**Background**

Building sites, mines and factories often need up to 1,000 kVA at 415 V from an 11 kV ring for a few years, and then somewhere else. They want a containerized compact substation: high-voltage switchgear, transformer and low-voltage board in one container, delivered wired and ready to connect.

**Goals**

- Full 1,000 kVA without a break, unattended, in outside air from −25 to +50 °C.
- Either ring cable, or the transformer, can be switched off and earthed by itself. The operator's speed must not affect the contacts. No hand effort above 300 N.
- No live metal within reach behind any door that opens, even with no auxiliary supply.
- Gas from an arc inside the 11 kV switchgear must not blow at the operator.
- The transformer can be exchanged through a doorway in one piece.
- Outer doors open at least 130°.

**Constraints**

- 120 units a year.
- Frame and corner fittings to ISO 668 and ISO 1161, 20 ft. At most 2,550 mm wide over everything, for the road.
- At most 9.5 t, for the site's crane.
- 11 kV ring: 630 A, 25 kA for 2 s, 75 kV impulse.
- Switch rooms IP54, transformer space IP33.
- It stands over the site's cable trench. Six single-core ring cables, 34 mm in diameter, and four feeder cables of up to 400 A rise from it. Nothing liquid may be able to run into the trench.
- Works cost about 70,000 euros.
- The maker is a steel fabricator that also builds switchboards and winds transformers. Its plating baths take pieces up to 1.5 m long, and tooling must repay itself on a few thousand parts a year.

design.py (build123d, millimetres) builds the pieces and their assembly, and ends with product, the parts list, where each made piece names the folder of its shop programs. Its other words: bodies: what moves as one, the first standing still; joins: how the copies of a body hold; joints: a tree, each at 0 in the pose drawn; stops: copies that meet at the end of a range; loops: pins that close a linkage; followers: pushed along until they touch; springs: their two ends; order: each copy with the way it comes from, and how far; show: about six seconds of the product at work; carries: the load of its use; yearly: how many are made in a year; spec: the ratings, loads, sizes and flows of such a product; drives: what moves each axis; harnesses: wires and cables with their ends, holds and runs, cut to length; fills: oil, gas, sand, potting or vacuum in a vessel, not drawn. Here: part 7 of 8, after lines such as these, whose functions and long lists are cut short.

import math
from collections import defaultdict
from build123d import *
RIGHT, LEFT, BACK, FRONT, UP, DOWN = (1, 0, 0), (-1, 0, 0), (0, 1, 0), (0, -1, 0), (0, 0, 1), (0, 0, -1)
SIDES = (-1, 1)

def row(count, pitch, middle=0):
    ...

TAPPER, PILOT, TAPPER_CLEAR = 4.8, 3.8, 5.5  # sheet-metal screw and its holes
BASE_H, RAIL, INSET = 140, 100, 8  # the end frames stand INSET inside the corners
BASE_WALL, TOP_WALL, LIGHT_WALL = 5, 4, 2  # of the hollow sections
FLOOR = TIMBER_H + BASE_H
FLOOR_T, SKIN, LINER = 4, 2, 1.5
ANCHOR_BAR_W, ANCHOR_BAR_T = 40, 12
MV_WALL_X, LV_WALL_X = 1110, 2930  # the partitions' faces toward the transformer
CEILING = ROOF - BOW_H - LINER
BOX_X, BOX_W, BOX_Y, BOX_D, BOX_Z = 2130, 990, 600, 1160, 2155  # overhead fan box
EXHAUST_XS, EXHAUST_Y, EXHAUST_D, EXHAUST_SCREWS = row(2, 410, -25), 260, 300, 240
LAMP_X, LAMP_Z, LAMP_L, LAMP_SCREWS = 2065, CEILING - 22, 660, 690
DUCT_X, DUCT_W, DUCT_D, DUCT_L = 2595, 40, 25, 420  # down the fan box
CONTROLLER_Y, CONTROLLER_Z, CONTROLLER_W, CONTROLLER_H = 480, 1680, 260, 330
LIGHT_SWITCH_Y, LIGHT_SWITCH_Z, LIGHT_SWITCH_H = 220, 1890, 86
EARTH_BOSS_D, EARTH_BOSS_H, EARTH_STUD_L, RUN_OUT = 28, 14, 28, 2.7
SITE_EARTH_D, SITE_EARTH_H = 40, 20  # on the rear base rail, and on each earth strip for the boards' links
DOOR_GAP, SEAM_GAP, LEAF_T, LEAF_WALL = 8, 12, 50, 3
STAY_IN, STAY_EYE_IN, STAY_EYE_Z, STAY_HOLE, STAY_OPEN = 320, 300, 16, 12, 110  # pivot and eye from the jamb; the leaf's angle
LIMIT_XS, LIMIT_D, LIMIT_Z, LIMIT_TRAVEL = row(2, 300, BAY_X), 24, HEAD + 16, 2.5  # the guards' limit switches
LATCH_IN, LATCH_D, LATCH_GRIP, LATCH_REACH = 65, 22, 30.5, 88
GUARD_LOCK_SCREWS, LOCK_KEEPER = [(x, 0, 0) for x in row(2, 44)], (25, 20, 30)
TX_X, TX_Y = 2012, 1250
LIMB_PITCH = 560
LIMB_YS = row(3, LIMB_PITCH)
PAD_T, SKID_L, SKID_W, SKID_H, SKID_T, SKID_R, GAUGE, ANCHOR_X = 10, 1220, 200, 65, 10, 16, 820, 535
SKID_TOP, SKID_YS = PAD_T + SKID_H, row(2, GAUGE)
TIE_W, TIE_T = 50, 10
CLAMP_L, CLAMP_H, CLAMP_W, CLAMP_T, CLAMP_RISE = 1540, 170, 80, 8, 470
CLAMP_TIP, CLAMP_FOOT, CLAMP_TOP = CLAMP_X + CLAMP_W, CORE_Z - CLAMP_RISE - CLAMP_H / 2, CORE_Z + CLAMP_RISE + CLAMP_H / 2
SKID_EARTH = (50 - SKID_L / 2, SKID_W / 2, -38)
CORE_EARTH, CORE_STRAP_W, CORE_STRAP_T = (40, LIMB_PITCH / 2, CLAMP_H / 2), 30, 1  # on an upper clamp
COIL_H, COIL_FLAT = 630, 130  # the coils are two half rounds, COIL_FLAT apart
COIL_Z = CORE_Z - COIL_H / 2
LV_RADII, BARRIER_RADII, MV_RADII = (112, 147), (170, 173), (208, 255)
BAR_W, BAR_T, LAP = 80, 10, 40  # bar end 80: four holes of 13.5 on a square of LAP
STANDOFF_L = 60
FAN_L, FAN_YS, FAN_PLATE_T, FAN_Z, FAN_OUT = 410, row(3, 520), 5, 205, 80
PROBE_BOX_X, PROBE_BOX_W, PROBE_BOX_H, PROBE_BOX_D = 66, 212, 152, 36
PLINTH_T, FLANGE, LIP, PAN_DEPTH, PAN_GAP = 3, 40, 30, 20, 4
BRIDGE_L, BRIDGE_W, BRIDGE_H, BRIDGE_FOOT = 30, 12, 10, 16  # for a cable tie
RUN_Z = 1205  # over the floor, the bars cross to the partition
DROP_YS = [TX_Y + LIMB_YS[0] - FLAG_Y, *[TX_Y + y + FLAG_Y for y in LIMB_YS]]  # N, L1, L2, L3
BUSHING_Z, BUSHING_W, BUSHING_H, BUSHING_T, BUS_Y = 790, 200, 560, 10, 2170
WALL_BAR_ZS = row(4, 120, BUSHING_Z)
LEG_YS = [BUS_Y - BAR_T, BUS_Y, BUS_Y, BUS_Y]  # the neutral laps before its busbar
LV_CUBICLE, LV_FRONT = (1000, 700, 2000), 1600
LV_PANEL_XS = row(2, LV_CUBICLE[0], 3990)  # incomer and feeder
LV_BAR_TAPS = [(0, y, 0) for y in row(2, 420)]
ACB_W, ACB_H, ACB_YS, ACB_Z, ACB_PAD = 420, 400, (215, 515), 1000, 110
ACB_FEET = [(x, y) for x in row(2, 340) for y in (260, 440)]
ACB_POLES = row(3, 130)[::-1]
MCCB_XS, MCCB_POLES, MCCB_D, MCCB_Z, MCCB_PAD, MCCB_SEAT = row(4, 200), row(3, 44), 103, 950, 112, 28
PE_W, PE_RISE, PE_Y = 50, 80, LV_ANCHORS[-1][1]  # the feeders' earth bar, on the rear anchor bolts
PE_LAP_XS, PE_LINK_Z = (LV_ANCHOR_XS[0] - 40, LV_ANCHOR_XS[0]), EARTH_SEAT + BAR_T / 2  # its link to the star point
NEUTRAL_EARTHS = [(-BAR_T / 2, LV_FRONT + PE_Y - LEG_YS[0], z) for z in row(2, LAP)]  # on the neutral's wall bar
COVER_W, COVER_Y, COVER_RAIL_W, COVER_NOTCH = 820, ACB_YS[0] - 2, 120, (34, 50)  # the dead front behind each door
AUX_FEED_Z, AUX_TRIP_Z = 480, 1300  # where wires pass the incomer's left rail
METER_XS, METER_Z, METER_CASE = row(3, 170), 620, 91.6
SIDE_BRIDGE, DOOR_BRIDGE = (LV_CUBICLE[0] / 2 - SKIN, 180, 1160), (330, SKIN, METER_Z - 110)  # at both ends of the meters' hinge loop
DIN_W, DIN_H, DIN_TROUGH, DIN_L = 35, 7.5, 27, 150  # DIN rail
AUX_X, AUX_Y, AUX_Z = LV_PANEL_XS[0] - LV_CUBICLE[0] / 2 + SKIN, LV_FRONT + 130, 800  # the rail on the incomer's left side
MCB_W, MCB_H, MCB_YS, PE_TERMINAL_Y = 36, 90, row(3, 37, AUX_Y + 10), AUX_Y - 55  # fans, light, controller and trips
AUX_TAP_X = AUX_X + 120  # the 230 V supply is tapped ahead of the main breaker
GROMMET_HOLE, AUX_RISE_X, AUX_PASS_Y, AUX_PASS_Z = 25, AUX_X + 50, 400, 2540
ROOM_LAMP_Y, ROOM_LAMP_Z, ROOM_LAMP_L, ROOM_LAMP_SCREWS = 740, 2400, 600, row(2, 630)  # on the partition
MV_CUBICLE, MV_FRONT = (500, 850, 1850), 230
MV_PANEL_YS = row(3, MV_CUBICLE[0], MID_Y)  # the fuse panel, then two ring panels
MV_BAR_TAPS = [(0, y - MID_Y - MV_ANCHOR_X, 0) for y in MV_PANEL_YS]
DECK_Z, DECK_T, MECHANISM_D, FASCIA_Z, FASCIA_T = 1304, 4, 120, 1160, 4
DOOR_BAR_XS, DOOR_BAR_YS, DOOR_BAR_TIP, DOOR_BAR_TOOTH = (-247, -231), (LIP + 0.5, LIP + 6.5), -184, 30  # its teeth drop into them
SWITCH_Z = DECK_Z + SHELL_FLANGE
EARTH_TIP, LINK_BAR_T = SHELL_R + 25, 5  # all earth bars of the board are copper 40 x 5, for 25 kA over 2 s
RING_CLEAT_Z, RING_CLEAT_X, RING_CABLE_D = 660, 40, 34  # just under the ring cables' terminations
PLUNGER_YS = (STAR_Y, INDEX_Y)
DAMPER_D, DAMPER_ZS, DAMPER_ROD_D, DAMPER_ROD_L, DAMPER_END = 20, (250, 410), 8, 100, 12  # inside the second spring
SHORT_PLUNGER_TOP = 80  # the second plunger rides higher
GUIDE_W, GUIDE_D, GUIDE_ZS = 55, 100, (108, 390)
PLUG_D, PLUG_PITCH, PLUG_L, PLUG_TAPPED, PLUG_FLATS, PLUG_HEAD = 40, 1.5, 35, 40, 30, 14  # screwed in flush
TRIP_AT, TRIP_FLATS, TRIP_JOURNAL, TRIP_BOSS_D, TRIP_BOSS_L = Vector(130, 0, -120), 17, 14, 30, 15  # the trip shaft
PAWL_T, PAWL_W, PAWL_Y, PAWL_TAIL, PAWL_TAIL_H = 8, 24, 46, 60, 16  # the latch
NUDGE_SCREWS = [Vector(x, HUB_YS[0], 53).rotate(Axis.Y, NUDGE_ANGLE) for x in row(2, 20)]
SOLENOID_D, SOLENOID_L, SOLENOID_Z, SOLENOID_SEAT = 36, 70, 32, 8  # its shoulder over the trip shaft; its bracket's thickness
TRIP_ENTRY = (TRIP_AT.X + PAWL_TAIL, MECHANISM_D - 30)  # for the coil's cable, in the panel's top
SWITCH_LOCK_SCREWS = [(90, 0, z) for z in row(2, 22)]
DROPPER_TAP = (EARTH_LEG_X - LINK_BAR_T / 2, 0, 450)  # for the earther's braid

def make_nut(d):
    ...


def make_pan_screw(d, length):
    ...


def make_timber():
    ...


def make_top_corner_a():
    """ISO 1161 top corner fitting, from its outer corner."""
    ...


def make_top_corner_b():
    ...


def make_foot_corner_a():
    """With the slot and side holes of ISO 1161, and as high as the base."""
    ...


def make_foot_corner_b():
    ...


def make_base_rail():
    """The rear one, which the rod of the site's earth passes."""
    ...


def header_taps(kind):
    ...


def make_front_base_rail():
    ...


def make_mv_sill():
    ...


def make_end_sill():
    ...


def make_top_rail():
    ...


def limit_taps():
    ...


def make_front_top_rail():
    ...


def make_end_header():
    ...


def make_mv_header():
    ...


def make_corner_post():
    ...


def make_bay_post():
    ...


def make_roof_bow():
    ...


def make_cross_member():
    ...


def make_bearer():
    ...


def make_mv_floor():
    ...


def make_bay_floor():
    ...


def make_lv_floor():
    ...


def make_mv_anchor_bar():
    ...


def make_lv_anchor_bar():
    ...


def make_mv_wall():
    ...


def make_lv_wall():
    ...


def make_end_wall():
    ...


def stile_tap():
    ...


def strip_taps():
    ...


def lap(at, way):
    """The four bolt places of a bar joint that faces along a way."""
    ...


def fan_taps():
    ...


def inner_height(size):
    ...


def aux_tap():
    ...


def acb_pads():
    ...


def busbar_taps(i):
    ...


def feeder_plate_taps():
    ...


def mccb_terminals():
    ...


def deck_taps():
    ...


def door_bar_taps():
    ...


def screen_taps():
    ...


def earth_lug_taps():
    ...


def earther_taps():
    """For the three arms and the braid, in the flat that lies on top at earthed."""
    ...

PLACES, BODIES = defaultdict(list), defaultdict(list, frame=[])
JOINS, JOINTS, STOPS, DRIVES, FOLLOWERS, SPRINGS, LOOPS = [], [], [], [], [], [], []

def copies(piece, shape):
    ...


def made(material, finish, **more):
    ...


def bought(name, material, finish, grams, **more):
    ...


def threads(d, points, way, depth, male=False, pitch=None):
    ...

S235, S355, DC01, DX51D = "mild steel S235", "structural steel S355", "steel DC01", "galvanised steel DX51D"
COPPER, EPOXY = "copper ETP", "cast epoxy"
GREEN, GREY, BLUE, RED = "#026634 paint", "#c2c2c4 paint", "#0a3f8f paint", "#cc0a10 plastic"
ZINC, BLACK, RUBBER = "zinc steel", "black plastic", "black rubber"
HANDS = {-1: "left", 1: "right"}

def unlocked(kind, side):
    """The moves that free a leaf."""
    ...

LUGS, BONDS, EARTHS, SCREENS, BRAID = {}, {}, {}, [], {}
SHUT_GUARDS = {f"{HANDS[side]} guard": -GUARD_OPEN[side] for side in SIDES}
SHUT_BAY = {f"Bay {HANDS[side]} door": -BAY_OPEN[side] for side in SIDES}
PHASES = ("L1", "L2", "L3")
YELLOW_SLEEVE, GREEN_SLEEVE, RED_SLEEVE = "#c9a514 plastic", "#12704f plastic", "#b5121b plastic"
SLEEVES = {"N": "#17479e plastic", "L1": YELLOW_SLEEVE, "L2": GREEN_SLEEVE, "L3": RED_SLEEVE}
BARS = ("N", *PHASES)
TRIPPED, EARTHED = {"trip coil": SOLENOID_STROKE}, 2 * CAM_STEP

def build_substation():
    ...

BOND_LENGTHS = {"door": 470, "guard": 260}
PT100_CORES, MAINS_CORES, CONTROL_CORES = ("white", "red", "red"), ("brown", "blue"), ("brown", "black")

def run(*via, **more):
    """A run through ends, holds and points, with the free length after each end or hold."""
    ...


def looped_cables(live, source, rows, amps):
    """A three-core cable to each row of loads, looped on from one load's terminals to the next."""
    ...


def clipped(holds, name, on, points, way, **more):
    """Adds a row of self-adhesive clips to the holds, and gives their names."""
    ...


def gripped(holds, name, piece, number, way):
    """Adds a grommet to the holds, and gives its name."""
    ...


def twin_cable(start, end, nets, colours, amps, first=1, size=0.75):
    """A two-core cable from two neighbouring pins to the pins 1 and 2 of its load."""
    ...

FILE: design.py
def exhaust_fan_wiring():
    """Up the partition, along the ceiling and down the trunking on the fan box."""
    x, y, z, under, front = LV_WALL_X - 7, BOX_Y - DUCT_D / 2, CEILING - 7, BOX_Z - 7, BOX_Y + 55
    ends = {"upper": {"on": "Controller-1", "by": "pluggable 5.08 6", "at": [LV_WALL_X - 40, y - 30, CONTROLLER_Z + CONTROLLER_H / 2], "out": UP,
                      "row": BACK, "keyed": "coding pins"}}
    for i, u in enumerate(EXHAUST_XS, 1):
        ends[f"exhaust{i}"] = {"on": f"Exhaust fan case-{i}", "by": "lead", "at": [BOX_X + u, BOX_Y + EXHAUST_Y - 46, under - 1], "out": FRONT,
                               "row": RIGHT}
    holds = {}
    wall = clipped(holds, "rise", "LV partition-1", [[x, y, v] for v in (2100, 2450)], UP)
    roof = clipped(holds, "roof", "Ceiling-3", [[2760, y, z]], LEFT)
    near, far = clipped(holds, "box", "Fan box-1", [[BOX_X + u + 130, front, under] for u in EXHAUST_XS[::-1]], LEFT)
    runs = [run("upper", *wall, [x, y, z], *roof, cover="sleeve", dressed=True),
            run(*roof, [DUCT_X, y, z], [DUCT_X, y, under - 35], [DUCT_X - 70, front, under - 20], near, cover="sleeve", dressed=True,
                **{"in": "Cable duct-1"}),
            run(near, [BOX_X + EXHAUST_XS[1], front + 25, under - 1], "exhaust2", cover="conduit 8", dressed=True),
            run(near, far, [BOX_X + EXHAUST_XS[0], front, under - 1], "exhaust1", cover="conduit 8", dressed=True)]
    return {"name": "Exhaust fans", "after": "Light switch-1", "ends": ends, "holds": holds, "runs": runs,
            "cables": looped_cables("exhaust L", "upper", [["exhaust1"], ["exhaust2"]], 0.8)}

def coil_fan_wiring():
    """Down the partition, along its foot, round behind the transformer and forward over the skids."""
    x, y, z, behind, over = LV_WALL_X - 45, CONTROLLER_Y - 50, FLOOR + 10, TX_Y + 880, FLOOR + SKID_TOP + 8
    ends = {"lower": {"on": "Controller-1", "by": "pluggable 5.08 6", "at": [x, y, CONTROLLER_Z - CONTROLLER_H / 2], "out": DOWN, "row": BACK}}
    holds, fans, face, low = {}, [], LV_WALL_X - 10, FLOOR + 130
    wall = clipped(holds, "fall", "LV partition-1", [[face, y, v] for v in (1250, 880, 510)], DOWN)
    floor = clipped(holds, "floor", "LV partition-1", [[face, v, low] for v in row(4, 400, 1300)], BACK)
    rear = clipped(holds, "rear", "Bay floor-1", [[u, behind, z] for u in (2600, 2150, 1700)], LEFT)
    cross = LV_FRONT + PE_Y - 100  # short of the earth links
    runs = [run("lower", *wall, [face, y, low], *floor, [face, cross, low], [face, cross, z + 8], [2700, cross, z + 8], [2700, behind, z], rear[0],
                cover="conduit 14", dressed=True)]
    for side, start in zip(SIDES, (rear, rear[:1])):
        u, first = TX_X + side * 465, len(fans) + 1
        for i, v in enumerate(FAN_YS, first):
            fans.append(f"fan{i}")
            ends[fans[-1]] = {"on": f"Coil fan case-{i}", "by": "ferrule", "at": [u - side * 80, TX_Y + v - 30, FLOOR + FAN_Z - 72], "out": DOWN,
                              "row": RIGHT, "pitch": 6}
        back, = clipped(holds, HANDS[side] + "back", "Skid-2", [[u, TX_Y + SKID_YS[1] + 70, over]], FRONT, after="Rating plate-1")
        fore, = clipped(holds, HANDS[side] + "fore", "Skid-1", [[u, TX_Y + SKID_YS[0] + 70, over]], FRONT, after="Rating plate-1")
        fork, tee = HANDS[side] + "fork", HANDS[side] + "tee"
        holds.update({fork: {"at": [u, behind - 170, over], "along": FRONT}, tee: {"at": [u, TX_Y + 170, over], "along": FRONT}})
        runs.append(run(*start, [u, behind, z], [u, behind - 100, over], fork, back, tee, fore, cover="conduit 10", dressed=True))
        runs += [run(hold, fan) for hold, fan in zip((fore, tee, fork), fans[-3:])]
    return {"name": "Coil fans", "after": "@transformer", "ends": ends, "holds": holds, "runs": runs,
            "cables": looped_cables("fan L", "lower", [fans[2::-1], fans[:2:-1]], 0.3)}


def aux_terminals(end):
    """The auxiliary breakers' lower (-1) or upper (1) terminals."""
    return [{"on": f"Auxiliary breaker-{i}", "by": "ferrule", "at": [AUX_X + DIN_H + 18, y, AUX_Z + end * MCB_H / 2], "out": [0, 0, end],
             "row": BACK, "pitch": 18}
            for i, y in enumerate(MCB_YS, 1)]


def auxiliary_feed():
    """Short-circuit-proof wires from the incoming bars to the auxiliary breakers."""
    ends, holds, x, z = {"breakers": aux_terminals(-1)[0]}, {}, AUX_X + 7, AUX_FEED_Z
    for name, bar, y, level in zip(("tapN", "tapL"), BARS, LEG_YS, WALL_BAR_ZS):
        ends[name] = {"on": f"Wall bar {bar}-1", "by": "ring M6", "at": [AUX_TAP_X, y - BAR_T / 2, level], "out": LEFT, "row": FRONT}
    side = clipped(holds, "feed", "LV entry side-1", [[x, AUX_Y + v, z] for v in (260, 120)], FRONT)
    runs = [run(tap, [AUX_X + 40, BUS_Y - 70, ends[tap]["at"][2] - 20], side[0]) for tap in ("tapN", "tapL")]
    runs += [run(*side, cover="sleeve"), run(side[1], "breakers")]
    wires = [["L1", "tapL.1", "breakers.1", "2.5 mm2 brown", 3.7], ["N", "tapN.1", "breakers.2", "2.5 mm2 blue", 3.7]]
    return {"name": "Auxiliary feed", "after": "Wall bar L3-1", "ends": ends, "holds": holds, "runs": runs, "wires": wires}


def auxiliary_supply():
    """Up the incomer, along the LV room's ceiling, through the partition and down to controller and light switch."""
    side, wall, z = AUX_X + 9, LV_WALL_X - 9, CEILING - 9
    ends = dict(zip(("fansout", "lightout", "controlout"), aux_terminals(1)))
    ends["pe"] = {"on": "Earth terminal-1", "by": "ferrule", "at": [AUX_X + DIN_H + 18, PE_TERMINAL_Y, AUX_Z + 30], "out": UP, "row": BACK,
                  "pitch": 6}
    ends["mains"] = {"on": "Controller-1", "by": "pluggable 5.08 7", "at": [LV_WALL_X - 40, AUX_PASS_Y, CONTROLLER_Z + CONTROLLER_H / 2], "out": UP,
                     "row": BACK, "fitted_in_place": True}
    ends["switchin"] = light_switch_terminals(20)
    ends["trip"] = {"on": "Main breaker-1", "by": "ferrule", "at": [LV_PANEL_XS[0] - ACB_W / 2, LV_FRONT + ACB_YS[0] + 130, AUX_TRIP_Z], "out": LEFT,
                    "row": BACK, "pitch": 6}
    holds = {}
    climb = clipped(holds, "climb", "LV entry side-1", [[side, AUX_Y, v] for v in row(4, 370, 1510)], UP)
    roof = clipped(holds, "over", "Ceiling-3", [[AUX_RISE_X, v, z] for v in row(4, 330, 1100)[::-1]], FRONT)
    drop = clipped(holds, "drop", "LV partition-1", [[wall, AUX_PASS_Y, v] for v in (2330, 2150)], DOWN)
    runs = [run(end, climb[0]) for end in ("fansout", "lightout", "controlout", "pe")]
    lid, partition = gripped(holds, "incomer", "Grommet", 2, UP), gripped(holds, "partition", "Grommet", 1, LEFT)
    runs.append(run(*climb, [side, AUX_Y, 2100], [AUX_RISE_X, AUX_Y, 2180], lid, [AUX_RISE_X, AUX_Y, z], *roof, [AUX_RISE_X, AUX_PASS_Y + 150, z],
                    [AUX_RISE_X, AUX_PASS_Y, AUX_PASS_Z], partition, [wall - 50, AUX_PASS_Y, AUX_PASS_Z], [wall - 50, AUX_PASS_Y, AUX_PASS_Z - 80],
                    [wall, AUX_PASS_Y, 2370], *drop, cover="sleeve", dressed=True))
    runs += [run(drop[1], "mains", cover="sleeve"), run(drop[1], "switchin", cover="conduit 8")]
    notch = clipped(holds, "notch", "LV entry side-1", [[side, LV_FRONT + COVER_Y + 35, AUX_TRIP_Z]], FRONT)
    runs.append(run("trip", *notch, climb[2], cover="conduit 8"))
    ends["roomlamp"] = {"on": "Room lamp-1", "by": "ferrule", "at": [LV_WALL_X + 25, ROOM_LAMP_Y + 60, ROOM_LAMP_Z + 25], "out": UP, "row": BACK,
                        "pitch": 5}
    runs.append(run(roof[2], "roomlamp", cover="conduit 8"))
    cables = [twin_cable("fansout", "mains", ("fans L", "N"), MAINS_CORES, 3.5),
              twin_cable("lightout", "switchin", ("light L", "N"), MAINS_CORES, 0.1),
              twin_cable("lightout", "roomlamp", ("light L", "N"), MAINS_CORES, 0.05),
              twin_cable("mains", "controlout", ("control L", "N"), MAINS_CORES, 0.1, first=6),
              twin_cable("mains", "trip", ("trip 1", "trip 2"), CONTROL_CORES, 1, first=4)]
    return {"name": "Auxiliary supply", "after": "Wall bar L3-1", "ends": ends, "holds": holds, "runs": runs, "cables": cables,
            "wires": [["PE", "pe.1", "mains.3", "2.5 mm2 green-yellow"]]}


def light_switch_terminals(offset):
    return {"on": "Light switch-1", "by": "ferrule", "at": [LV_WALL_X - 30, LIGHT_SWITCH_Y + offset, LIGHT_SWITCH_Z + LIGHT_SWITCH_H / 2],
            "out": UP, "row": BACK, "pitch": 5}


def lamp_wiring():
    """From the switch up the partition and along the ceiling."""
    x, y, z, tip = LV_WALL_X - 7, LIGHT_SWITCH_Y - 20, CEILING - 7, LAMP_X + LAMP_L / 2
    ends = {"switchout": light_switch_terminals(-20),
            "lamp": {"on": "Lamp-1", "by": "ferrule", "at": [tip - 50, BOX_Y - 102, LAMP_Z], "out": FRONT, "row": RIGHT, "pitch": 5}}
    holds = {}
    wall = clipped(holds, "light", "LV partition-1", [[x, y, v] for v in (2100, 2450)], UP)
    roof = clipped(holds, "across", "Ceiling-3", [[u, y, z] for u in (2760, 2500)], LEFT)
    runs = [run("switchout", *wall, [x, y, z], *roof, [tip - 50, y, z], "lamp", cover="conduit 8", dressed=True)]
    return {"name": "Lamp", "after": "Light switch-1", "ends": ends, "holds": holds, "runs": runs,
            "cables": [twin_cable("switchout", "lamp", ("lamp L", "N"), MAINS_CORES, 0.1)]}


def earth_bond(name):
    """A loop of fine-stranded wire across the hinges of a door."""
    fixed, loop, moving = BONDS[name]
    return {"name": f"Bond of {name}", "after": fixed["on"], "ends": {"frame": fixed, "leaf": moving},
            "runs": [["frame", BOND_LENGTHS[name.split()[-1]], loop, "leaf"]], "wires": [["PE", "frame.1", "leaf.1", "6 mm2 flex green-yellow"]]}


def guard_wiring():
    """From both limit switches: behind the top rail, down the partition and into the controller. From there back to the trip coil."""
    x, y, z = LV_WALL_X - 7, RAIL + 45, CEILING - 7
    ends = {f"limit{i}": {"on": f"Limit switch-{i}", "by": "lead", "at": [u + 22, RAIL + LIMIT_D / 2, LIMIT_Z], "out": RIGHT, "row": BACK}
            for i, u in enumerate(LIMIT_XS, 1)}
    ends["guards"] = {"on": "Controller-1", "by": "pluggable 5.08 6", "at": [LV_WALL_X - 20, CONTROLLER_Y - CONTROLLER_W / 2, CONTROLLER_Z],
                      "out": FRONT, "row": UP, "keyed": "coding pins"}
    entry_x, entry_y, lid = MV_FRONT + TRIP_ENTRY[1], MV_PANEL_YS[0] - TRIP_ENTRY[0], FLOOR + MV_CUBICLE[2]
    coil_z = FLOOR + SWITCH_Z + TRIP_AT.Z + SOLENOID_Z + 50
    ends["tripcoil"] = {"on": "Trip coil-1", "by": "spade 4.8", "at": [MV_FRONT + PAWL_Y + SOLENOID_D / 2, entry_y, coil_z], "out": RIGHT, "row": UP,
                        "pitch": 12}
    holds = {}
    first, = clipped(holds, "lintel", "Ceiling-2", [[LIMIT_XS[0] + 160, y, z]], RIGHT)
    second, = clipped(holds, "joined", "Ceiling-2", [[LIMIT_XS[1] + 160, y, z]], RIGHT)
    roof = clipped(holds, "header", "Ceiling-3", [[u, y, z] for u in (2570, 2800)], RIGHT)
    wall = clipped(holds, "jamb", "LV partition-1", [[x, y, v] for v in (2450, 2130, 1810)], DOWN)
    runs = [run("limit1", first, cover="conduit 8", dressed=True), run("limit2", second, cover="conduit 8", dressed=True),
            run(first, second, *roof, [x, y, z], *wall, [x - 5, y, CONTROLLER_Z], "guards", cover="sleeve", dressed=True)]

    near, far = MV_WALL_X + 170, MV_WALL_X - 60  # in the MV room it keeps to the ceiling
    bay = clipped(holds, "bay", "Ceiling-2", [[u, y, z] for u in (1740, 1440)], LEFT)
    bend = clipped(holds, "turn", "Ceiling-1", [[near, 400, z]], BACK)
    room = clipped(holds, "room", "Ceiling-1", [[u, entry_y, z] for u in row(2, -400, 680)], LEFT)
    chamber = clipped(holds, "chamber", "Trip wall-1", [[MV_FRONT + MECHANISM_D - SKIN - 7, entry_y + 90, v] for v in (1870, 1660)], DOWN)
    partition, top = gripped(holds, "bulkhead", "Small grommet", 1, LEFT), gripped(holds, "panel", "Small grommet", 2, DOWN)
    runs.append(run(first, *bay, [near, y, z], *bend, [near, entry_y, AUX_PASS_Z], partition, [far, entry_y, AUX_PASS_Z], [far - 100, entry_y, z],
                    *room, cover="conduit 8", dressed=True))
    runs.append(run(room[-1], [entry_x, entry_y, z - 150], top, cover="conduit 8"))
    runs.append(run(top, [entry_x, entry_y, lid - 60], *chamber, cover="conduit 8", dressed=True))
    runs.append(run(chamber[1], "tripcoil", cover="conduit 8"))
    circuits = (("limit1", "left guard", 0.1), ("limit2", "right guard", 0.1), ("tripcoil", "MV trip", 1.1))
    cables = [twin_cable("guards", end, (f"{net} 1", f"{net} 2"), CONTROL_CORES, amps, first=2 * i + 1)
              for i, (end, net, amps) in enumerate(circuits)]
    return {"name": "Guard switches", "after": "@MV board", "ends": ends, "holds": holds, "runs": runs, "cables": cables}


def stud_seat(stud):
    return list((PLACES["Earth stud"][stud - 1] * Pos(0, 0, EARTH_BOSS_H)).position)


def earth_lead(name):
    """From an earth screw to a stud on the earth strips."""
    ends = {name: EARTHS[name], "stud": {"on": "Earth stud-1", "by": "ring M12", "at": stud_seat(1), "out": RIGHT, "row": FRONT}}
    return {"name": f"Earth of the {name}", "after": "@transformer", "ends": ends, "runs": [run(name, "stud")],
            "wires": [["PE", f"{name}.1", "stud.1", "70 mm2 flex green-yellow"]]}


def probe_wiring():
    """A Pt100 in the air duct of each LV coil; their leads run inside the upper clamp to the probe box."""
    x, z, front = TX_X + CLAMP_TIP - 20, FLOOR + CLAMP_TOP - CLAMP_H + CLAMP_T + 5, TX_Y - CLAMP_L / 2
    duct, top = LV_RADII[1] + 2, FLOOR + COIL_Z + COIL_H
    ends = {"probes": {"on": "Probe box-1", "by": "ferrule", "at": [TX_X + PROBE_BOX_X + PROBE_BOX_W / 2, front - 23, z + 35], "out": RIGHT,
                       "row": UP, "pitch": 4}}
    holds, runs, cables = {}, [], []
    clips = clipped(holds, "clamp", "Upper clamp-2", [[x, TX_Y + y, z] for y in row(5, LIMB_PITCH / 2, -110)], BACK)
    runs.append(run("probes", [x, front - 23, z + 35], [x, front + 20, z], *clips, dressed=True))
    for i, (phase, clip, limb) in enumerate(zip(PHASES, clips[::2], LIMB_YS)):
        u, y = TX_X + COIL_FLAT / 2 + math.sqrt(duct ** 2 - 75 ** 2), TX_Y + limb - 75
        ends[f"tip{phase}"] = {"on": f"LV coil-{i + 1}", "by": "open", "at": [u, y, top - 120], "out": UP}
        runs.append(run(clip, [x, y, z], [x + 35, y, z], [x + 35, y, top + 35], [u, y, top + 35], f"tip{phase}", dressed=True))
        cores = [[f"Pt100 {phase} {pin}", str(3 * i + pin), str(pin), colour] for pin, colour in enumerate(PT100_CORES, 1)]
        cables.append({"kind": "3x0.14 PTFE cable", "d": 3, "from": "probes", "to": f"tip{phase}", "cores": cores})
    return {"name": "Probes", "after": "Rating plate-1", "ends": ends, "holds": holds, "runs": runs, "cables": cables}


def probe_cable():
    """From the probe box along the sleeved neutral bar to the controller."""
    y, z = DROP_YS[0], FLOOR + RUN_Z + BAR_T / 2 + 5
    ends = {"probebox": {"on": "Probe box-1", "by": "M12 12", "at": [TX_X + PROBE_BOX_X + PROBE_BOX_W / 2, TX_Y - CLAMP_L / 2 - 23, z], "out": RIGHT},
            "inputs": {"on": "Controller-1", "by": "M12 12", "at": [LV_WALL_X - 60, CONTROLLER_Y + CONTROLLER_W / 2, CONTROLLER_Z - 90], "out": BACK}}
    holds = {}
    bar = clipped(holds, "bar", "Drop bar N-1", [[x, y, z] for x in row(3, 100, 2640)], RIGHT)
    cores = [[f"Pt100 {phase} {pin}", str(3 * i + pin), str(3 * i + pin), colour] for i, phase in enumerate(PHASES)
             for pin, colour in enumerate(PT100_CORES, 1)]
    return {"name": "Probe cable", "after": "Drop bar N-1", "ends": ends, "holds": holds,
            "runs": [run("probebox", [2420, y - 90, z], *bar, [LV_WALL_X - 70, y + 140, z + 60], "inputs")],
            "cables": [{"kind": "9x0.25 screened cable", "d": 6.8, "from": "probebox", "to": "inputs", "cores": cores}]}


def meter_wiring():
    """From the current transformers along the incomer's side, and in a loop round the hinge to the ammeters on its door."""
    middle, side, z = LV_PANEL_XS[0], LV_PANEL_XS[0] + LV_CUBICLE[0] / 2 - SKIN - 8, FLOOR + ACB_Z + ACB_PAD + BAR_W
    level, inside = FLOOR + PLINTH_T + inner_height(LV_CUBICLE) / 2 + METER_Z, LV_FRONT + SKIN
    ends, holds, cables = {}, {}, []
    wall = clipped(holds, "flank", "LV side-1", [[side, LV_FRONT + v, FLOOR + SIDE_BRIDGE[2]] for v in row(3, -130, 440)], FRONT)
    under, over_bridge = level - METER_Z + DOOR_BRIDGE[2], BRIDGE_H + 7.5
    door = clipped(holds, "leaf", "Incomer door-1", [[middle + u + 75, inside + r, under] for u, r in zip(METER_XS, (4, 8, 8))], LEFT)
    holds["sidetie"] = {"tie": "Tie bridge-1", "at": list(Vector(SIDE_BRIDGE) + Vector(middle - over_bridge, LV_FRONT, FLOOR)), "along": FRONT}
    holds["doortie"] = {"tie": "Tie bridge-2", "at": [middle + DOOR_BRIDGE[0], inside + over_bridge, under], "along": LEFT}
    runs = [run(*wall, "sidetie", [side - 90, LV_FRONT + 90, z + 150], "doortie", *door[::-1], cover="sleeve")]
    for i, (phase, pole, meter) in enumerate(zip(PHASES, ACB_POLES, METER_XS), 1):
        ends[f"ct{i}"] = {"on": f"Current transformer-{i}", "by": "ferrule", "at": [middle + pole + 35, BUS_Y - BAR_T + 28, z], "out": BACK,
                          "row": RIGHT, "pitch": 14}
        ends[f"meter{i}"] = {"on": f"Meter-{i}", "by": "ferrule", "at": [middle + meter, LV_FRONT + 50, level - METER_CASE / 2], "out": DOWN,
                             "row": RIGHT, "pitch": 14}
        runs += [run(f"ct{i}", [middle + 300, BUS_Y + 60, z - 10], wall[0]), run(door[i - 1], f"meter{i}")]
        cables.append(twin_cable(f"ct{i}", f"meter{i}", (f"{phase} S1", f"{phase} S2"), CONTROL_CORES, 5, size=1.5))
    return {"name": "Meters", "after": "Bolt M6x30-3", "ends": ends, "holds": holds, "runs": runs, "cables": cables}


ORDER = build_substation()


# ---------------------------------------------------------------- at work
def at_work():
    def swing(side):
        return {f"{kind} {HANDS[side]} door": STAY_OPEN for kind in ("LV", "MV")}

    locks = {name: angle for kind in ("LV", "MV") for side in SIDES for name, angle in unlocked(kind, side).items()}
    moves = [(SHUT_GUARDS, 0.8), (SHUT_BAY, 1)]
    moves += [({name: angle for name, angle in locks.items() if name.endswith(part)}, 0.3) for part in ("catch", "handle", "rod")]
    moves += [(swing(1), 0.8), (swing(-1), 0.8), ({"feeder door latch": 90, "ring 1 panel door latch": 90, "ring 1 switch cam": EARTHED}, 0.8),
              ({"feeder door": 90, "ring 1 panel door": 90}, 0.8), ({f"feeder toggle {i + 1}": 30 for i in range(len(MCCB_XS))}, 0.4)]
    fans = {drive["joint"]: 1080 for drive in DRIVES if "fan" in drive["joint"]}
    return [{"move": fans, "seconds": 1.5, "steady": True}, *[{"move": move, "seconds": seconds} for move, seconds in moves]]


# ---------------------------------------------------------------- parts list
GUARD_LOCK = "trapped-key door interlock, one cylinder, bolt 10 with detent"
SWITCH_LOCK = "trapped-key exchange bolt interlock, two cylinders, bolt 10 with detent"
DAMPER = "hydraulic damper M20x1.5, stroke 50, 2500 N at 1 m/s in compression, free return, rod end M8"
PIECES = {
    "Sheet screw": {"bought": "TAPPING 4.8x16"},
    "Long sheet screw": {"bought": "TAPPING 4.8x22"},
    "Nut M12": {"bought": "ISO4032 M12"},
    # shell
    "Timber": made("pine", "#8a4a12 paint"),
    "Top corner A": made("cast steel", GREEN),
    "Top corner B": made("cast steel", GREEN),
    "Foot corner A": made("cast steel", GREEN),
    "Foot corner B": made("cast steel", GREEN),
    "Base rail": made(S355, GREEN),
    "Front base rail": made(S355, GREEN),
    "End sill": made(S355, GREEN),
    "MV sill": made(S355, GREEN),
    "Top rail": made(S355, GREEN),
    "Front top rail": made(S355, GREEN, threads=threads(4, limit_taps(), FRONT, TOP_WALL) + threads(6, header_taps("LV"), UP, TOP_WALL)),
    "End header": made(S355, GREEN),
    "MV header": made(S355, GREEN, threads=threads(6, header_taps("MV"), UP, TOP_WALL)),
    "Corner post": made(S355, GREEN),
    "Bay post": made(S355, GREEN),
    "Roof bow": made(S235, GREEN),
    "Cross member": made(S235, "black paint"),
    "Bearer": made(S355, "black paint"),
    "MV floor": made(S235, GREY),
    "Bay floor": made(S235, GREY),
    "LV floor": made(S235, GREY),
    "MV anchor bar": made(S235, "black paint", threads=threads(10, MV_BAR_TAPS, DOWN, ANCHOR_BAR_T)),
    "LV anchor bar": made(S235, "black paint", threads=threads(10, LV_BAR_TAPS, DOWN, ANCHOR_BAR_T)),
    "MV wall": made(S235, GREEN),
    "LV wall": made(S235, GREEN),
    "End wall": made(S235, GREEN),
    "Bay wall": made(S235, GREEN),
    "Vent wall": made(DC01, GREEN),
    "Roof sheet": made(DC01, GREEN),
    "MV wool": bought("rock wool slab 60 mm, 50 kg/m3, 2.2 m2", "rock wool", "#c9b56a felt", 6500),
    "LV wool": bought("rock wool slab 60 mm, 50 kg/m3, 6.8 m2", "rock wool", "#c9b56a felt", 20400),
    "End wool": bought("rock wool slab 60 mm, 50 kg/m3, 4.7 m2", "rock wool", "#c9b56a felt", 14200),
    "Bay wool": bought("rock wool slab 60 mm, 50 kg/m3, 3.3 m2", "rock wool", "#c9b56a felt", 9900),
    "Roof wool": bought("rock wool slab 60 mm, 50 kg/m3, 2.3 m2", "rock wool", "#c9b56a felt", 6800),
    "MV liner": made(DX51D, GREY),
    "LV liner": made(DX51D, GREY),
    "End liner": made(DX51D, GREY),
    "Bay liner": made(DX51D, "#737376 paint"),
    "Ceiling": made(DX51D, GREY),
    "MV partition": made(S235, "#737376 paint"),
    "LV partition": made(S235, "#737376 paint"),
    "Wall stud": made(S235, GREY),
    "Noggin": made(S235, GREY),
    "Threshold": made(S235, GREY),
    "Earth strip": made(COPPER, "#55555a paint"),
    "Earth tie": made(COPPER, "#55555a paint"),
    "Earth stud": made("stainless steel 304", "stainless steel",
                       threads=threads(12, [(0, 0, EARTH_BOSS_H + RUN_OUT)], UP, EARTH_STUD_L - RUN_OUT, male=True)),
    "Earth boss": made(COPPER, "copper", threads=threads(12, [(0, 0, 0)], UP, SITE_EARTH_H)),
    "Site earth": made(COPPER, "copper", threads=threads(12, [(0, 0, 0)], UP, SITE_EARTH_H)),
    "Earth drop": made(COPPER, "copper"),
    # ventilation and services
    "Intake sleeve": made(S235, GREEN),
    "Exhaust duct": made(DX51D, GREY),
    "Rear slat": made(DC01, GREEN),
    "Outlet guard": bought("welded stainless wire guard 870 x 345, 8 mm gaps, backed with woven gauze of 2 mm meshes", "stainless steel 304",
                           "stainless steel", 1200),
    "Rear screen": bought("woven stainless insect gauze 900 x 620", "stainless steel 304", "#2e2e2e paint", 500),
    "Rear bead": made(DC01, GREY),
    "Fan box": made(DC01, GREY),
    "Fan box end": made(DC01, GREY),
    "Exhaust fan case": bought("axial fan 300 mm, motor 230 V 180 W", "steel", "black paint", 2400),
    "Exhaust fan rotor": bought("axial fan 300 mm, motor 230 V 180 W", "steel", "black paint", 1100),
    "Lamp": bought("sealed LED batten lamp 230 V 18 W, double insulated", "PC", "#e6e4dc plastic", 1100),
    "Room lamp": bought("LED batten lamp 230 V 10 W with motion sensor, double insulated", "PC", "#e6e4dc plastic", 450),
    "Cable duct": bought("self-adhesive PVC trunking 40 x 25", "PVC", "#93a0c4 plastic", 110),
    "Controller": bought("transformer temperature controller 230 V 8 W, three Pt100 inputs", "steel", "#6d7a96 paint", 3000),
    "Light switch": bought("surface light switch 230 V 10 A", "PC", "#d8d8d8 plastic", 180),
    # doors
    "Door stile": made(S235, GREEN, threads=threads(6, stile_tap(), FRONT, LEAF_WALL)),
    "Bay stile": made(S235, GREEN),
    "Bay meeting stile": made(S235, GREEN, threads=threads(5, strip_taps(), RIGHT, LEAF_WALL)),
    "Bay door rail": made(S235, GREEN),
    "LV door rail": made(S235, GREEN),
    "MV door rail": made(S235, GREEN),
    "LV skin right": made(DC01, GREEN),
    "LV skin left": made(DC01, GREEN),
    "MV skin right": made(DC01, GREEN),
    "MV skin left": made(DC01, GREEN),
    "Bay skin right": made(DC01, GREEN),
    "Bay skin left": made(DC01, GREEN),
    "LV door wool": bought("rock wool slab 40 mm, 40 kg/m3, 2.5 m2", "rock wool", "#c9b56a felt", 4000),
    "MV door wool": bought("rock wool slab 40 mm, 40 kg/m3, 1.6 m2", "rock wool", "#c9b56a felt", 2600),
    "Bay door liner": made(DX51D, GREY),
    "LV door liner": made(DX51D, GREY),
    "MV door liner": made(DX51D, GREY),
    "Door screen": bought("woven stainless insect gauze 690 x 690", "stainless steel 304", "#858384 paint", 430),
    "Door bead": made(DC01, "#d2d2d4 paint"),
    "Sign plate": made("aluminium 5052-H32", "#04734a paint"),
    "Data plate": made("aluminium 5052-H32", GREEN),
    "Overlap plate": made(S235, GREEN),
    "Upright seal": made("rubber EPDM", RUBBER),
    "Bay cross seal": made("rubber EPDM", RUBBER),
    "LV cross seal": made("rubber EPDM", RUBBER),
    "MV cross seal": made("rubber EPDM", RUBBER),
    "Edge seal": made("rubber EPDM", RUBBER),
    "Bay edge seal": made("rubber EPDM", RUBBER),
    "Seal strip": made("stainless steel 304", "stainless steel"),
    "Screw M5x10": {"bought": "ISO7045 M5x10"},
    "Door stay": made(S235, ZINC),
    "Stay eye": made(S235, GREY),
    "Hinge blade": made(S235, GREEN),
    "Hinge lug": made("cast steel", GREEN),
    "Hinge pin": made("stainless steel 304", GREEN),
    "Post stop": made(S235, GREEN),
    "Leaf stop": made(S235, GREEN),
    "Lock rod": made(S235, ZINC),
    "Lock cam": made("cast steel", ZINC),
    "Cam keeper": made("cast steel", GREEN),
    "Rod strap": made(S235, ZINC),
    "Rod bracket": made(S235, ZINC),
    "Rod guide": made(S235, ZINC),
    "Rod saddle": made("acetal (POM)", BLACK),
    "Handle hub": made(S235, ZINC),
    "Lock handle": made(S355, ZINC),
    "Handle grip": made("rubber EPDM", RUBBER),
    "Handle retainer": made(S235, ZINC),
    "Handle catch": made(S235, ZINC),
    "Rivet 6x4": {"bought": "RIVET 6x4"},
    "Rivet 6x5": {"bought": "RIVET 6x5"},
    "Rivet 6x6": {"bought": "RIVET 6x6"},
    "Rivet 6x10": {"bought": "RIVET 6x10"},
    "Rivet 10x14": {"bought": "RIVET 10x14"},
    # guards
    "Guard jamb": made(S235, GREY),
    "Guard stile": made(S235, "#d2d2d4 paint"),
    "Guard hinge stile": made(S235, "#d2d2d4 paint"),
    "Guard rail": made(S235, "#d2d2d4 paint"),
    "Guard band": made(S235, "#d2d2d4 paint"),
    "Guard latch band": made(S235, "#d2d2d4 paint"),
    "Guard mesh": bought("welded steel wire mesh 25 x 25 x 2.8", S235, "#d2d2d4 paint", 2800),
    "Limit switch": bought("plunger limit switch 230 V 3 A with return spring", "zinc", GREY, 110),
    "Limit plunger": bought("plunger limit switch 230 V 3 A with return spring", "PA6", "#d8d8d8 plastic", 5),
    "Screw M4x30": {"bought": "ISO4762 M4x30"},
    "Bolt keeper": made(S235, GREY),
    "Butt hinge fixed": bought("weld-on steel butt hinge 80 x 60", S235, GREY, 120),
    "Butt hinge moving": bought("weld-on steel butt hinge 80 x 60", S235, GREY, 90),
    "Drop bolt case": bought("weld-on barrel bolt 10 x 150 with friction spring", S235, ZINC, 300),
    "Drop bolt": bought("weld-on barrel bolt 10 x 150 with friction spring", S235, ZINC, 110),
    "Latch body": bought("quarter-turn latch with T-knob and detent", "zinc", "chrome", 60,
                         threads=threads(LATCH_D, [(0, 0, 0)], DOWN, 30, True, 1.5)),
    "Latch knob": bought("quarter-turn latch with T-knob and detent", "zinc", "chrome", 110, threads=threads(6, [(0, 0, -LATCH_GRIP - 3.5)], UP, 16)),
    "Latch nut": bought("lock nut M22x1.5", "steel", ZINC, 10, threads=threads(LATCH_D, [(0, 0, 0)], UP, 5, pitch=1.5)),
    "Latch tongue": made(S235, ZINC),
    "Guard lock case": bought(GUARD_LOCK, "brass", "chrome", 750, threads=threads(5, GUARD_LOCK_SCREWS, BACK, 12)),
    "Guard lock bolt": bought(GUARD_LOCK, "stainless steel 304", "stainless steel", 70),
    "Lock keeper": made(S235, "#d2d2d4 paint"),
    "Bolt M6x12": {"bought": "ISO4017 M6x12"},
    # transformer
    "Skid pad": made("rubber NBR", RUBBER),
    "Skid": made(S235, "#0a55a0 paint", threads=threads(10, [SKID_EARTH], FRONT, SKID_T)),
    "Skid sleeve": made(S235, BLUE),
    "Clamp foot": made(S235, BLUE, threads=threads(12, [(0, 0, 0)], DOWN, 28)),
    "Yoke pad": made("GPO-3 laminate", BLUE),
    "Yoke": made("grain-oriented electrical steel", "#08246b paint"),
    "Outer limb": made("grain-oriented electrical steel", "#08246b paint"),
    "Middle limb": made("grain-oriented electrical steel", "#08246b paint"),
    "Tie plate": made("stainless steel 304", BLUE, threads=threads(12, [(-TIE_T / 2, 0, end * CLAMP_RISE) for end in SIDES], RIGHT, TIE_T)),
    "Lower clamp": made(S235, BLUE),
    "Upper clamp": made(S235, BLUE, threads=threads(6, [CORE_EARTH], DOWN, CLAMP_T)),
    "Core strap": made(COPPER, "tin"),
    "Lifting eye": made(S235, BLUE),
    "Insulator bracket": made(S235, BLUE),
    "Coil block": made(EPOXY, RED),
    "Coil cushion": made("silicone", RUBBER),
    "LV coil": made("aluminium winding", "#9c1c1c plastic"),
    "Phase lead": made("aluminium 1350", RED_SLEEVE),
    "Neutral lead": made("aluminium 1350", RED_SLEEVE),
    "Star bar": made(COPPER, "tin"),
    "Barrier": made("insulation winding", "#b03a2e plastic"),
    "MV winding": made("aluminium winding", "aluminium"),
    "MV casting": made(EPOXY, RED),
    "Terminal insert": made("brass C360", "brass", threads=threads(12, [(0, 0, 0)], DOWN, 24)),
    "Tap insert": made("brass C360", "brass", threads=threads(8, [(0, 0, 0)], DOWN, 16)),
    "Post insert": made("brass C360", "brass", threads=threads(10, [(0, 0, 0)], DOWN, 20)),
    "Post insulator": made(EPOXY, RED),
    "Tap link": made(COPPER, "tin"),
    "Short delta link": made(COPPER, RED_SLEEVE),
    "Long delta link": made(COPPER, RED_SLEEVE),
    "MV riser L1": made(COPPER, RED_SLEEVE, folder="mv_riser"),
    "MV riser L2": made(COPPER, GREEN_SLEEVE, folder="mv_riser"),
    "MV riser L3": made(COPPER, YELLOW_SLEEVE, folder="mv_riser"),
    "Cable lug": bought("compression cable lug 50 mm2 M12", "copper", "tin", 55),
    "Standoff": bought("busbar stand-off insulator 60 mm, M10 inserts, 1 kV", "BMC", "#b5121b plastic", 190,
                       threads=threads(10, [(0, 0, 0)], UP, 22) + threads(10, [(0, 0, STANDOFF_L)], DOWN, 22)),
    "Bar bolt": bought("hexagon bolt M12 x 35 with captive conical washer", "steel", ZINC, 58, threads=threads(12, [(0, 0, 0)], DOWN, 32, male=True)),
    "Pressure plate": made(S355, ZINC, threads=threads(12, lap((0, 0, 0), UP), UP, 10)),
    "Fan plate": made(S235, BLUE, threads=threads(6, fan_taps(), RIGHT, FAN_PLATE_T)),
    "Coil fan case": bought("cross-flow fan 110 x 410, motor 230 V 60 W", "steel", "#c4c4c2 paint", 3200),
    "Coil fan rotor": bought("cross-flow fan 110 x 410, motor 230 V 60 W", "aluminium", "aluminium", 600),
    "Probe box bar": made(S235, BLUE),
    "Probe box": bought("terminal box for three Pt100 probes", "aluminium", "#5a73a8 paint", 900,
                        threads=threads(6, [(x, 0, 0) for x in row(2, 120)], FRONT, 10)),
    "Rating plate": made("stainless steel 304", "stainless steel"),
    "Bolt M8x16": {"bought": "ISO4017 M8x16"},
    "Bolt M10x20": {"bought": "ISO4017 M10x20"},
    "Bolt M10x25": {"bought": "ISO4017 M10x25"},
    "Bolt M12x16": {"bought": "ISO4017 M12x16"},
    "Bolt M12x25": {"bought": "ISO4017 M12x25"},
    "Bolt M12x30": {"bought": "ISO4017 M12x30"},
    "Bolt M16x110": {"bought": "ISO4017 M16x110"},
    "Clamp stud": {"bought": "ROD M16x390"},
    "Nut M16": {"bought": "ISO4032 M16"},
    # LV bars and board
    "Drop bar N": made(COPPER, SLEEVES["N"]),
    "Drop bar L1": made(COPPER, SLEEVES["L1"]),
    "Drop bar L2": made(COPPER, SLEEVES["L2"]),
    "Drop bar L3": made(COPPER, SLEEVES["L3"]),
    "Wall bar N": made(COPPER, SLEEVES["N"], threads=threads(6, aux_tap(), BACK, BAR_T) + threads(10, NEUTRAL_EARTHS, RIGHT, BAR_T)),
    "Wall bar L1": made(COPPER, SLEEVES["L1"], threads=threads(6, aux_tap(), BACK, BAR_T)),
    "Wall bar L2": made(COPPER, SLEEVES["L2"]),
    "Wall bar L3": made(COPPER, SLEEVES["L3"]),
    "Bushing plate": made("GPO-3 laminate", "#8f2a22 plastic"),
    "Bar trunk": made(DC01, GREY),
    "Incomer base": made(DC01, GREY),
    "Feeder base": made(DC01, GREY),
    "Feeder cable seal": bought("membrane cable grommet M63", "rubber EPDM", RUBBER, 22),
    "LV side": made(DC01, GREY),
    "LV end side": made(DC01, GREY),
    "LV entry side": made(DC01, GREY),
    "Tie bridge": made(DC01, GREY),
    "Incomer top": made(DC01, GREY),
    "Feeder top": made(DC01, GREY),
    "Grommet": bought("strain-relief grommet for a 25 mm hole, grips 15 to 18 mm", "rubber EPDM", RUBBER, 4),
    "Small grommet": bought("strain-relief grommet for a 25 mm hole, grips 10 to 14 mm", "rubber EPDM", RUBBER, 6),
    "DIN rail": bought("DIN rail 35 x 7.5, 150 long", "steel", ZINC, 55),
    "Auxiliary breaker": bought("miniature circuit breaker, 2 poles, 230 V 6 A 25 kA, with touch-proof terminals and sprung DIN clip", "PA6", "#d5d5d0 plastic", 240),
    "Pin busbar": bought("insulated pin busbar, 2 poles, 10 mm2, 6 modules", "PA6", "#d5d5d0 plastic", 30),
    "Earth terminal": bought("earth terminal block, 2 ways 2.5 mm2, with sprung DIN clip", "PA6", "#9bb52a plastic", 25),
    "LV back": made(DC01, GREY),
    "Incomer door": made(DC01, GREY),
    "Feeder door": made(DC01, GREY),
    "Meter": bought("panel ammeter 96 x 96, 1500/5 A, with touch-proof terminals", "ABS", BLACK, 220),
    "Meter clip": bought("push-on retaining clip for a 96 x 96 case", "PA6", BLACK, 25),
    "Breaker shelf": made(DC01, GREY),
    "Main breaker": bought("air circuit breaker, fixed, 3 poles, 415 V 1600 A 50 kA, with key lock at off", "BMC", "#3a3c40 plastic", 42000,
                           threads=threads(12, [at for pad in acb_pads() for at in lap(pad, BACK)], FRONT, 28)
                           + threads(10, [(x, y, -ACB_H / 2) for x, y in ACB_FEET], UP, 22)),
    "Long riser": made(COPPER, "tin"),
    "Middle riser": made(COPPER, "tin"),
    "Short riser": made(COPPER, "tin"),
    "Current transformer": bought("current transformer 1500/5 A with bar clamp", "PC", BLACK, 550, threads=threads(6, [(0, 28, 0)], FRONT, 22)),
    "Busbar N": made(COPPER, "tin", threads=threads(10, busbar_taps(0), BACK, BAR_T)),
    "Busbar L1": made(COPPER, "tin", threads=threads(10, busbar_taps(1), BACK, BAR_T)),
    "Busbar L2": made(COPPER, "tin", threads=threads(10, busbar_taps(2), BACK, BAR_T)),
    "Busbar L3": made(COPPER, "copper", threads=threads(10, busbar_taps(3), BACK, BAR_T)),
    "Busbar upright": made(DC01, GREY),
    "Feeder plate": made(DC01, GREY, threads=threads(6, feeder_plate_taps(), BACK, PLINTH_T)),
    "Feeder breaker": bought("moulded-case circuit breaker, 3 poles, 415 V 400 A 36 kA", "BMC", "#d5d5d0 plastic", 5400,
                             threads=threads(10, mccb_terminals(), BACK, 22)),
    "Breaker toggle": bought("moulded-case circuit breaker, 3 poles, 415 V 400 A 36 kA", "PA6", BLACK, 40),
    "Bolt M6x30": {"bought": "ISO4017 M6x30"},
    "Dropper L1": made(COPPER, SLEEVES["L1"]),
    "Dropper L2": made(COPPER, SLEEVES["L2"]),
    "Dropper L3": made(COPPER, SLEEVES["L3"]),
    "PE bar": made(COPPER, "tin", threads=threads(10, [(PE_LAP_XS[0], 0, 0)], UP, BAR_T)),
    "PE link": made(COPPER, "tin"),
    "PE packer": made(COPPER, "tin"),
    "Neutral link": made(COPPER, "tin"),
    "Cover rail": made(DC01, GREY),
    "Left cover rail": made(DC01, GREY),

    "Right cover rail": made(DC01, GREY),
    "Incomer cover": made(DC01, GREY),
    "Feeder cover": made(DC01, GREY),
    "Bolt M10x50": {"bought": "ISO4017 M10x50"},
    "Bolt M10x30": {"bought": "ISO4017 M10x30"},
    # MV panels
    "Ring panel base": made("stainless steel 304", GREY),
    "Ring cable seal": bought("membrane cable grommet M50", "rubber EPDM", RUBBER, 16),
    "Fuse panel base": made(DC01, GREY),
    "MV side right": made(DC01, GREY),
    "MV side left": made(DC01, GREY),
    "MV end left": made(DC01, GREY),
    "MV end right": made(DC01, GREY),
    "Arc duct": made(DC01, GREY),
    "Arc duct lid": made(DC01, GREY),
    "MV window cover": made(DC01, GREY),
    "MV top": made(DC01, GREY),
    "Fuse panel top": made(DC01, GREY),
    "Ring panel back": made(DC01, GREY),
    "Fuse panel back": made(DC01, GREY),
    "Switch deck": made(S235, GREY, threads=threads(8, deck_taps(), DOWN, DECK_T)),
    "Mechanism wall": made(DC01, GREY),
    "Fascia": made(S235, GREY),
    "Interlock bolt": made(S355, ZINC),
    "Door bar": made(S355, ZINC, threads=threads(8, door_bar_taps(), BACK, DOOR_BAR_YS[1] - DOOR_BAR_YS[0])),
    "Door bar spacer": made(S235, ZINC),
    "Door bar guide": made(S235, GREY),
    "Door hooks": made(S355, GREY),
    "Blocker": made(S355, ZINC),
    "Blocker spring": made("spring steel", "steel"),
    "MV panel door": made(DC01, GREY),
    "Sight pane": made("PC", "clear"),
    "Upper switch shell": made(EPOXY, "#8c2418 plastic"),
    "Lower switch shell": made(EPOXY, "#8c2418 plastic"),
    "Busbar contact": made(COPPER, "silver"),
    "Earth contact": made(COPPER, "silver"),
    "Earthing bar": made(COPPER, "silver"),
    "Earth dropper": made(COPPER, "tin", threads=threads(8, [DROPPER_TAP], LEFT, LINK_BAR_T)),
    "Main earth bar": made(COPPER, "tin", threads=threads(8, screen_taps(), DOWN, LINK_BAR_T)),
    "Earth lug": made(S235, GREY, threads=threads(10, earth_lug_taps(), DOWN, ANCHOR_BAR_T)),
    "MV earth link": made(COPPER, "tin"),
    "Nut M10": {"bought": "ISO4032 M10"},
    "Cable contact": made(COPPER, "silver"),
    "Switch knife": made("copper CuCr1Zr", "silver"),
    "Contact spring": made("stainless spring steel 301", "stainless steel", flexible=True),
    "Knife key": bought("parallel key DIN 6885 B 10 x 8 x 63", "steel", "steel", 40),
    "Switch rotor": made(EPOXY, "#8c2418 plastic"),
    "Switch shaft": made("stainless steel 304", "stainless steel"),
    "Switch trunnion": made("stainless steel 304", "stainless steel"),
    "Switch bush": made("bronze CuSn12", "bronze"),
    "Shaft seal": {"bought": "ORING 20x3"},
    "Gas valve": bought("self-sealing SF6 filling valve with cap", "brass", "brass", 45),
    "Switch crank": made(S355, ZINC),
    "Cam axle": made("bronze CuSn12", "bronze"),
    "Switch hub": made("steel C45", ZINC),
    "Bar gate": made(S235, GREY),
    "Star cam": made("steel C45", "blackened steel"),
    "Index cam": made("steel C45", "blackened steel"),
    "Closing cam": made("steel C45", "blackened steel"),
    "Track roller": bought("needle track roller NATR 10, 10 x 30 x 15", "bearing steel 100Cr6", "steel", 64),
    "Plunger": made("steel C45", "blackened steel"),
    "Plunger guide": made(S235, GREY, threads=threads(PLUG_D, [(0, y, GUIDE_ZS[1]) for y in PLUNGER_YS], DOWN, PLUG_TAPPED, pitch=PLUG_PITCH)),
    "Spring plug": made("free-cutting steel 11SMnPb30", ZINC, threads=threads(PLUG_D, [(0, 0, 0)], UP, PLUG_L, True, PLUG_PITCH)),
    "Toggle spring": made("spring steel", "steel"),
    "Index spring": made("spring steel", "steel"),
    "Closing spring": made("spring steel", "steel"),
    "Damped plunger": made("steel C45", "blackened steel", threads=threads(DAMPER_ROD_D, [(0, 0, SHORT_PLUNGER_TOP)], DOWN, DAMPER_END + 4)),
    "Damper rod": bought(DAMPER, "steel", "chrome", 45, threads=threads(DAMPER_ROD_D, [(0, 0, 0)], UP, DAMPER_END, male=True)),
    "Damper case": bought(DAMPER, "steel", "blackened steel", 260, threads=threads(DAMPER_D, [(0, 0, DAMPER_ZS[1])], DOWN, 100, True, PLUG_PITCH)),
    "Damper plug": made("free-cutting steel 11SMnPb30", ZINC, threads=threads(PLUG_D, [(0, 0, 0)], UP, PLUG_L, True, PLUG_PITCH)
                        + threads(DAMPER_D, [(0, 0, 0)], UP, PLUG_L + PLUG_HEAD, pitch=PLUG_PITCH)),
    "Trip wall": made(DC01, GREY),
    "Trip fascia": made(S235, GREY),
    "Trip cam": made("steel C45", "blackened steel"),
    "Trip crank": made(S355, ZINC),
    "Drive pawl": made("alloy steel 42CrMo4", "blackened steel"),
    "Pawl stop": made(S235, ZINC),
    "Pawl spring": made("spring steel", "steel"),
    "Shoulder pin": made("alloy steel 42CrMo4", "blackened steel"),
    "Trip hub": made("steel C45", ZINC, threads=threads(6, NUDGE_SCREWS, BACK, 10)),
    "Hub finger": made(S355, ZINC),
    "Switch lock case": bought(SWITCH_LOCK, "brass", "chrome", 650, threads=threads(5, SWITCH_LOCK_SCREWS, BACK, 10)),
    "Switch lock bolt": bought(SWITCH_LOCK, "stainless steel 304", "stainless steel", 30),
    "Opening spring": made("spring steel", "steel"),
    "Trip shaft": made(S355, ZINC),
    "Trip bearing": made("bronze CuSn12", "bronze"),
    "Trip latch": made(S355, ZINC),
    "Trip knob": made("stainless steel 304", "stainless steel"),
    "Latch spring": made("spring steel", "steel"),
    "Striker finger": made("GPO-3 laminate", "#8f2a22 plastic"),
    "Trip coil bracket": made(S235, GREY, threads=threads(16, [(0, 0, 0)], DOWN, SOLENOID_SEAT)),
    "Trip coil": bought("push solenoid actuator 230 V 250 W, short duty, 150 N, nose M16", "steel", ZINC, 430,
                        threads=threads(16, [(0, 0, 0)], DOWN, SOLENOID_SEAT + 2, male=True)),
    "Trip coil rod": bought("push solenoid actuator 230 V 250 W, short duty, 150 N, nose M16", "steel", "steel", 40),
    "Operating bar": made("alloy steel 42CrMo4", ZINC),
    "Bar holder": made(S235, GREY),
    "MV busbar": made(COPPER, "tin"),
    "Fuse": bought("HV fuse 292, 12 kV 80 A, with striker 120 N", "porcelain", "white plastic", 2100),
    "Fuse clip": made("phosphor bronze", "silver"),
    "Fuse foot": made(COPPER, "tin"),
    "Fuse stool": made(DC01, GREY),
    "Earther shaft": made("brass C360", "tin", threads=threads(8, earther_taps(), DOWN, TRIP_FLATS)),
    "Earther arm": made("phosphor bronze", "silver"),
    "Earther bracket": made(S235, GREY),
    "Earther lever": made(S355, ZINC),
    "Earther rod": made(S355, ZINC),
    "Cable termination": bought("indoor cold-shrink termination 12 kV for 1x50 screened cable, with stress control", "silicone", "#b5321b plastic", 330),
    "Cleat rail": made(S235, GREY),
    "Ring cable cleat": bought("single-core cable cleat 26 to 38 mm, 10 kN, M10 base", "PA6-GF30", BLACK, 260,
                               threads=threads(10, [(RING_CLEAT_X, 0, 0)], LEFT, 18)),
    "Cable cleat": bought("hinged trefoil cable cleat 46 mm", "stainless steel 304", "stainless steel", 160),
    "Slot grommet": bought("oval rubber grommet for a slot 100 x 200 in 2 mm sheet", "rubber EPDM", RUBBER, 32),
    "Dowel 6x50": {"bought": "ISO2338 6x50"},
    "Dowel 10x32": {"bought": "ISO2338 10x32"},
    "Dowel 12x80": {"bought": "ISO2338 12x80"},
    "Dowel 12x50": bought("hardened dowel pin ISO 8734 12x50", "bearing steel 100Cr6", "steel", 44),
    "Dowel 12x40": bought("hardened dowel pin ISO 8734 12x40", "bearing steel 100Cr6", "steel", 35),
    "Dowel 5x30": {"bought": "ISO2338 5x30"},
    "Bolt M8x30": {"bought": "ISO4017 M8x30"},
    "Bolt M8x40": {"bought": "ISO4017 M8x40"},
}
for piece_name, entry in PIECES.items():
    if "bought" not in entry:
        entry.setdefault("folder", piece_name.lower().replace(" ", "_"))


if __name__ == "__main__":
    assembly = Compound(children=[
        *copies("Sheet screw", make_pan_screw(TAPPER, 16)),  # Sheet screw
        *copies("Long sheet screw", make_pan_screw(TAPPER, 22)),  # Long sheet screw
        *copies("Nut M12", make_nut(12)),  # Nut M12
        *copies("Timber", make_timber()),  # Timber
        *copies("Top corner A", make_top_corner_a()),  # Top corner A
        *copies("Top corner B", make_top_corner_b()),  # Top corner B
        *copies("Foot corner A", make_foot_corner_a()),  # Foot corner A
        *copies("Foot corner B", make_foot_corner_b()),  # Foot corner B
        *copies("Base rail", make_base_rail()),  # Base rail
        *copies("Front base rail", make_front_base_rail()),  # Front base rail
        *copies("End sill", make_end_sill()),  # End sill
        *copies("MV sill", make_mv_sill()),  # MV sill
        *copies("Top rail", make_top_rail()),  # Top rail
        *copies("Front top rail", make_front_top_rail()),  # Front top rail
        *copies("End header", make_end_header()),  # End header
        *copies("MV header", make_mv_header()),  # MV header
        *copies("Corner post", make_corner_post()),  # Corner post
        *copies("Bay post", make_bay_post()),  # Bay post
        *copies("Roof bow", make_roof_bow()),  # Roof bow
        *copies("Cross member", make_cross_member()),  # Cross member
        *copies("Bearer", make_bearer()),  # Bearer
        *copies("MV floor", make_mv_floor()),  # MV floor
        *copies("Bay floor", make_bay_floor()),  # Bay floor
        *copies("LV floor", make_lv_floor()),  # LV floor
        *copies("MV anchor bar", make_mv_anchor_bar()),  # MV anchor bar
        *copies("LV anchor bar", make_lv_anchor_bar()),  # LV anchor bar
        *copies("MV wall", make_mv_wall()),  # MV wall
        *copies("LV wall", make_lv_wall()),  # LV wall
        *copies("End wall", make_end_wall()),  # End wall
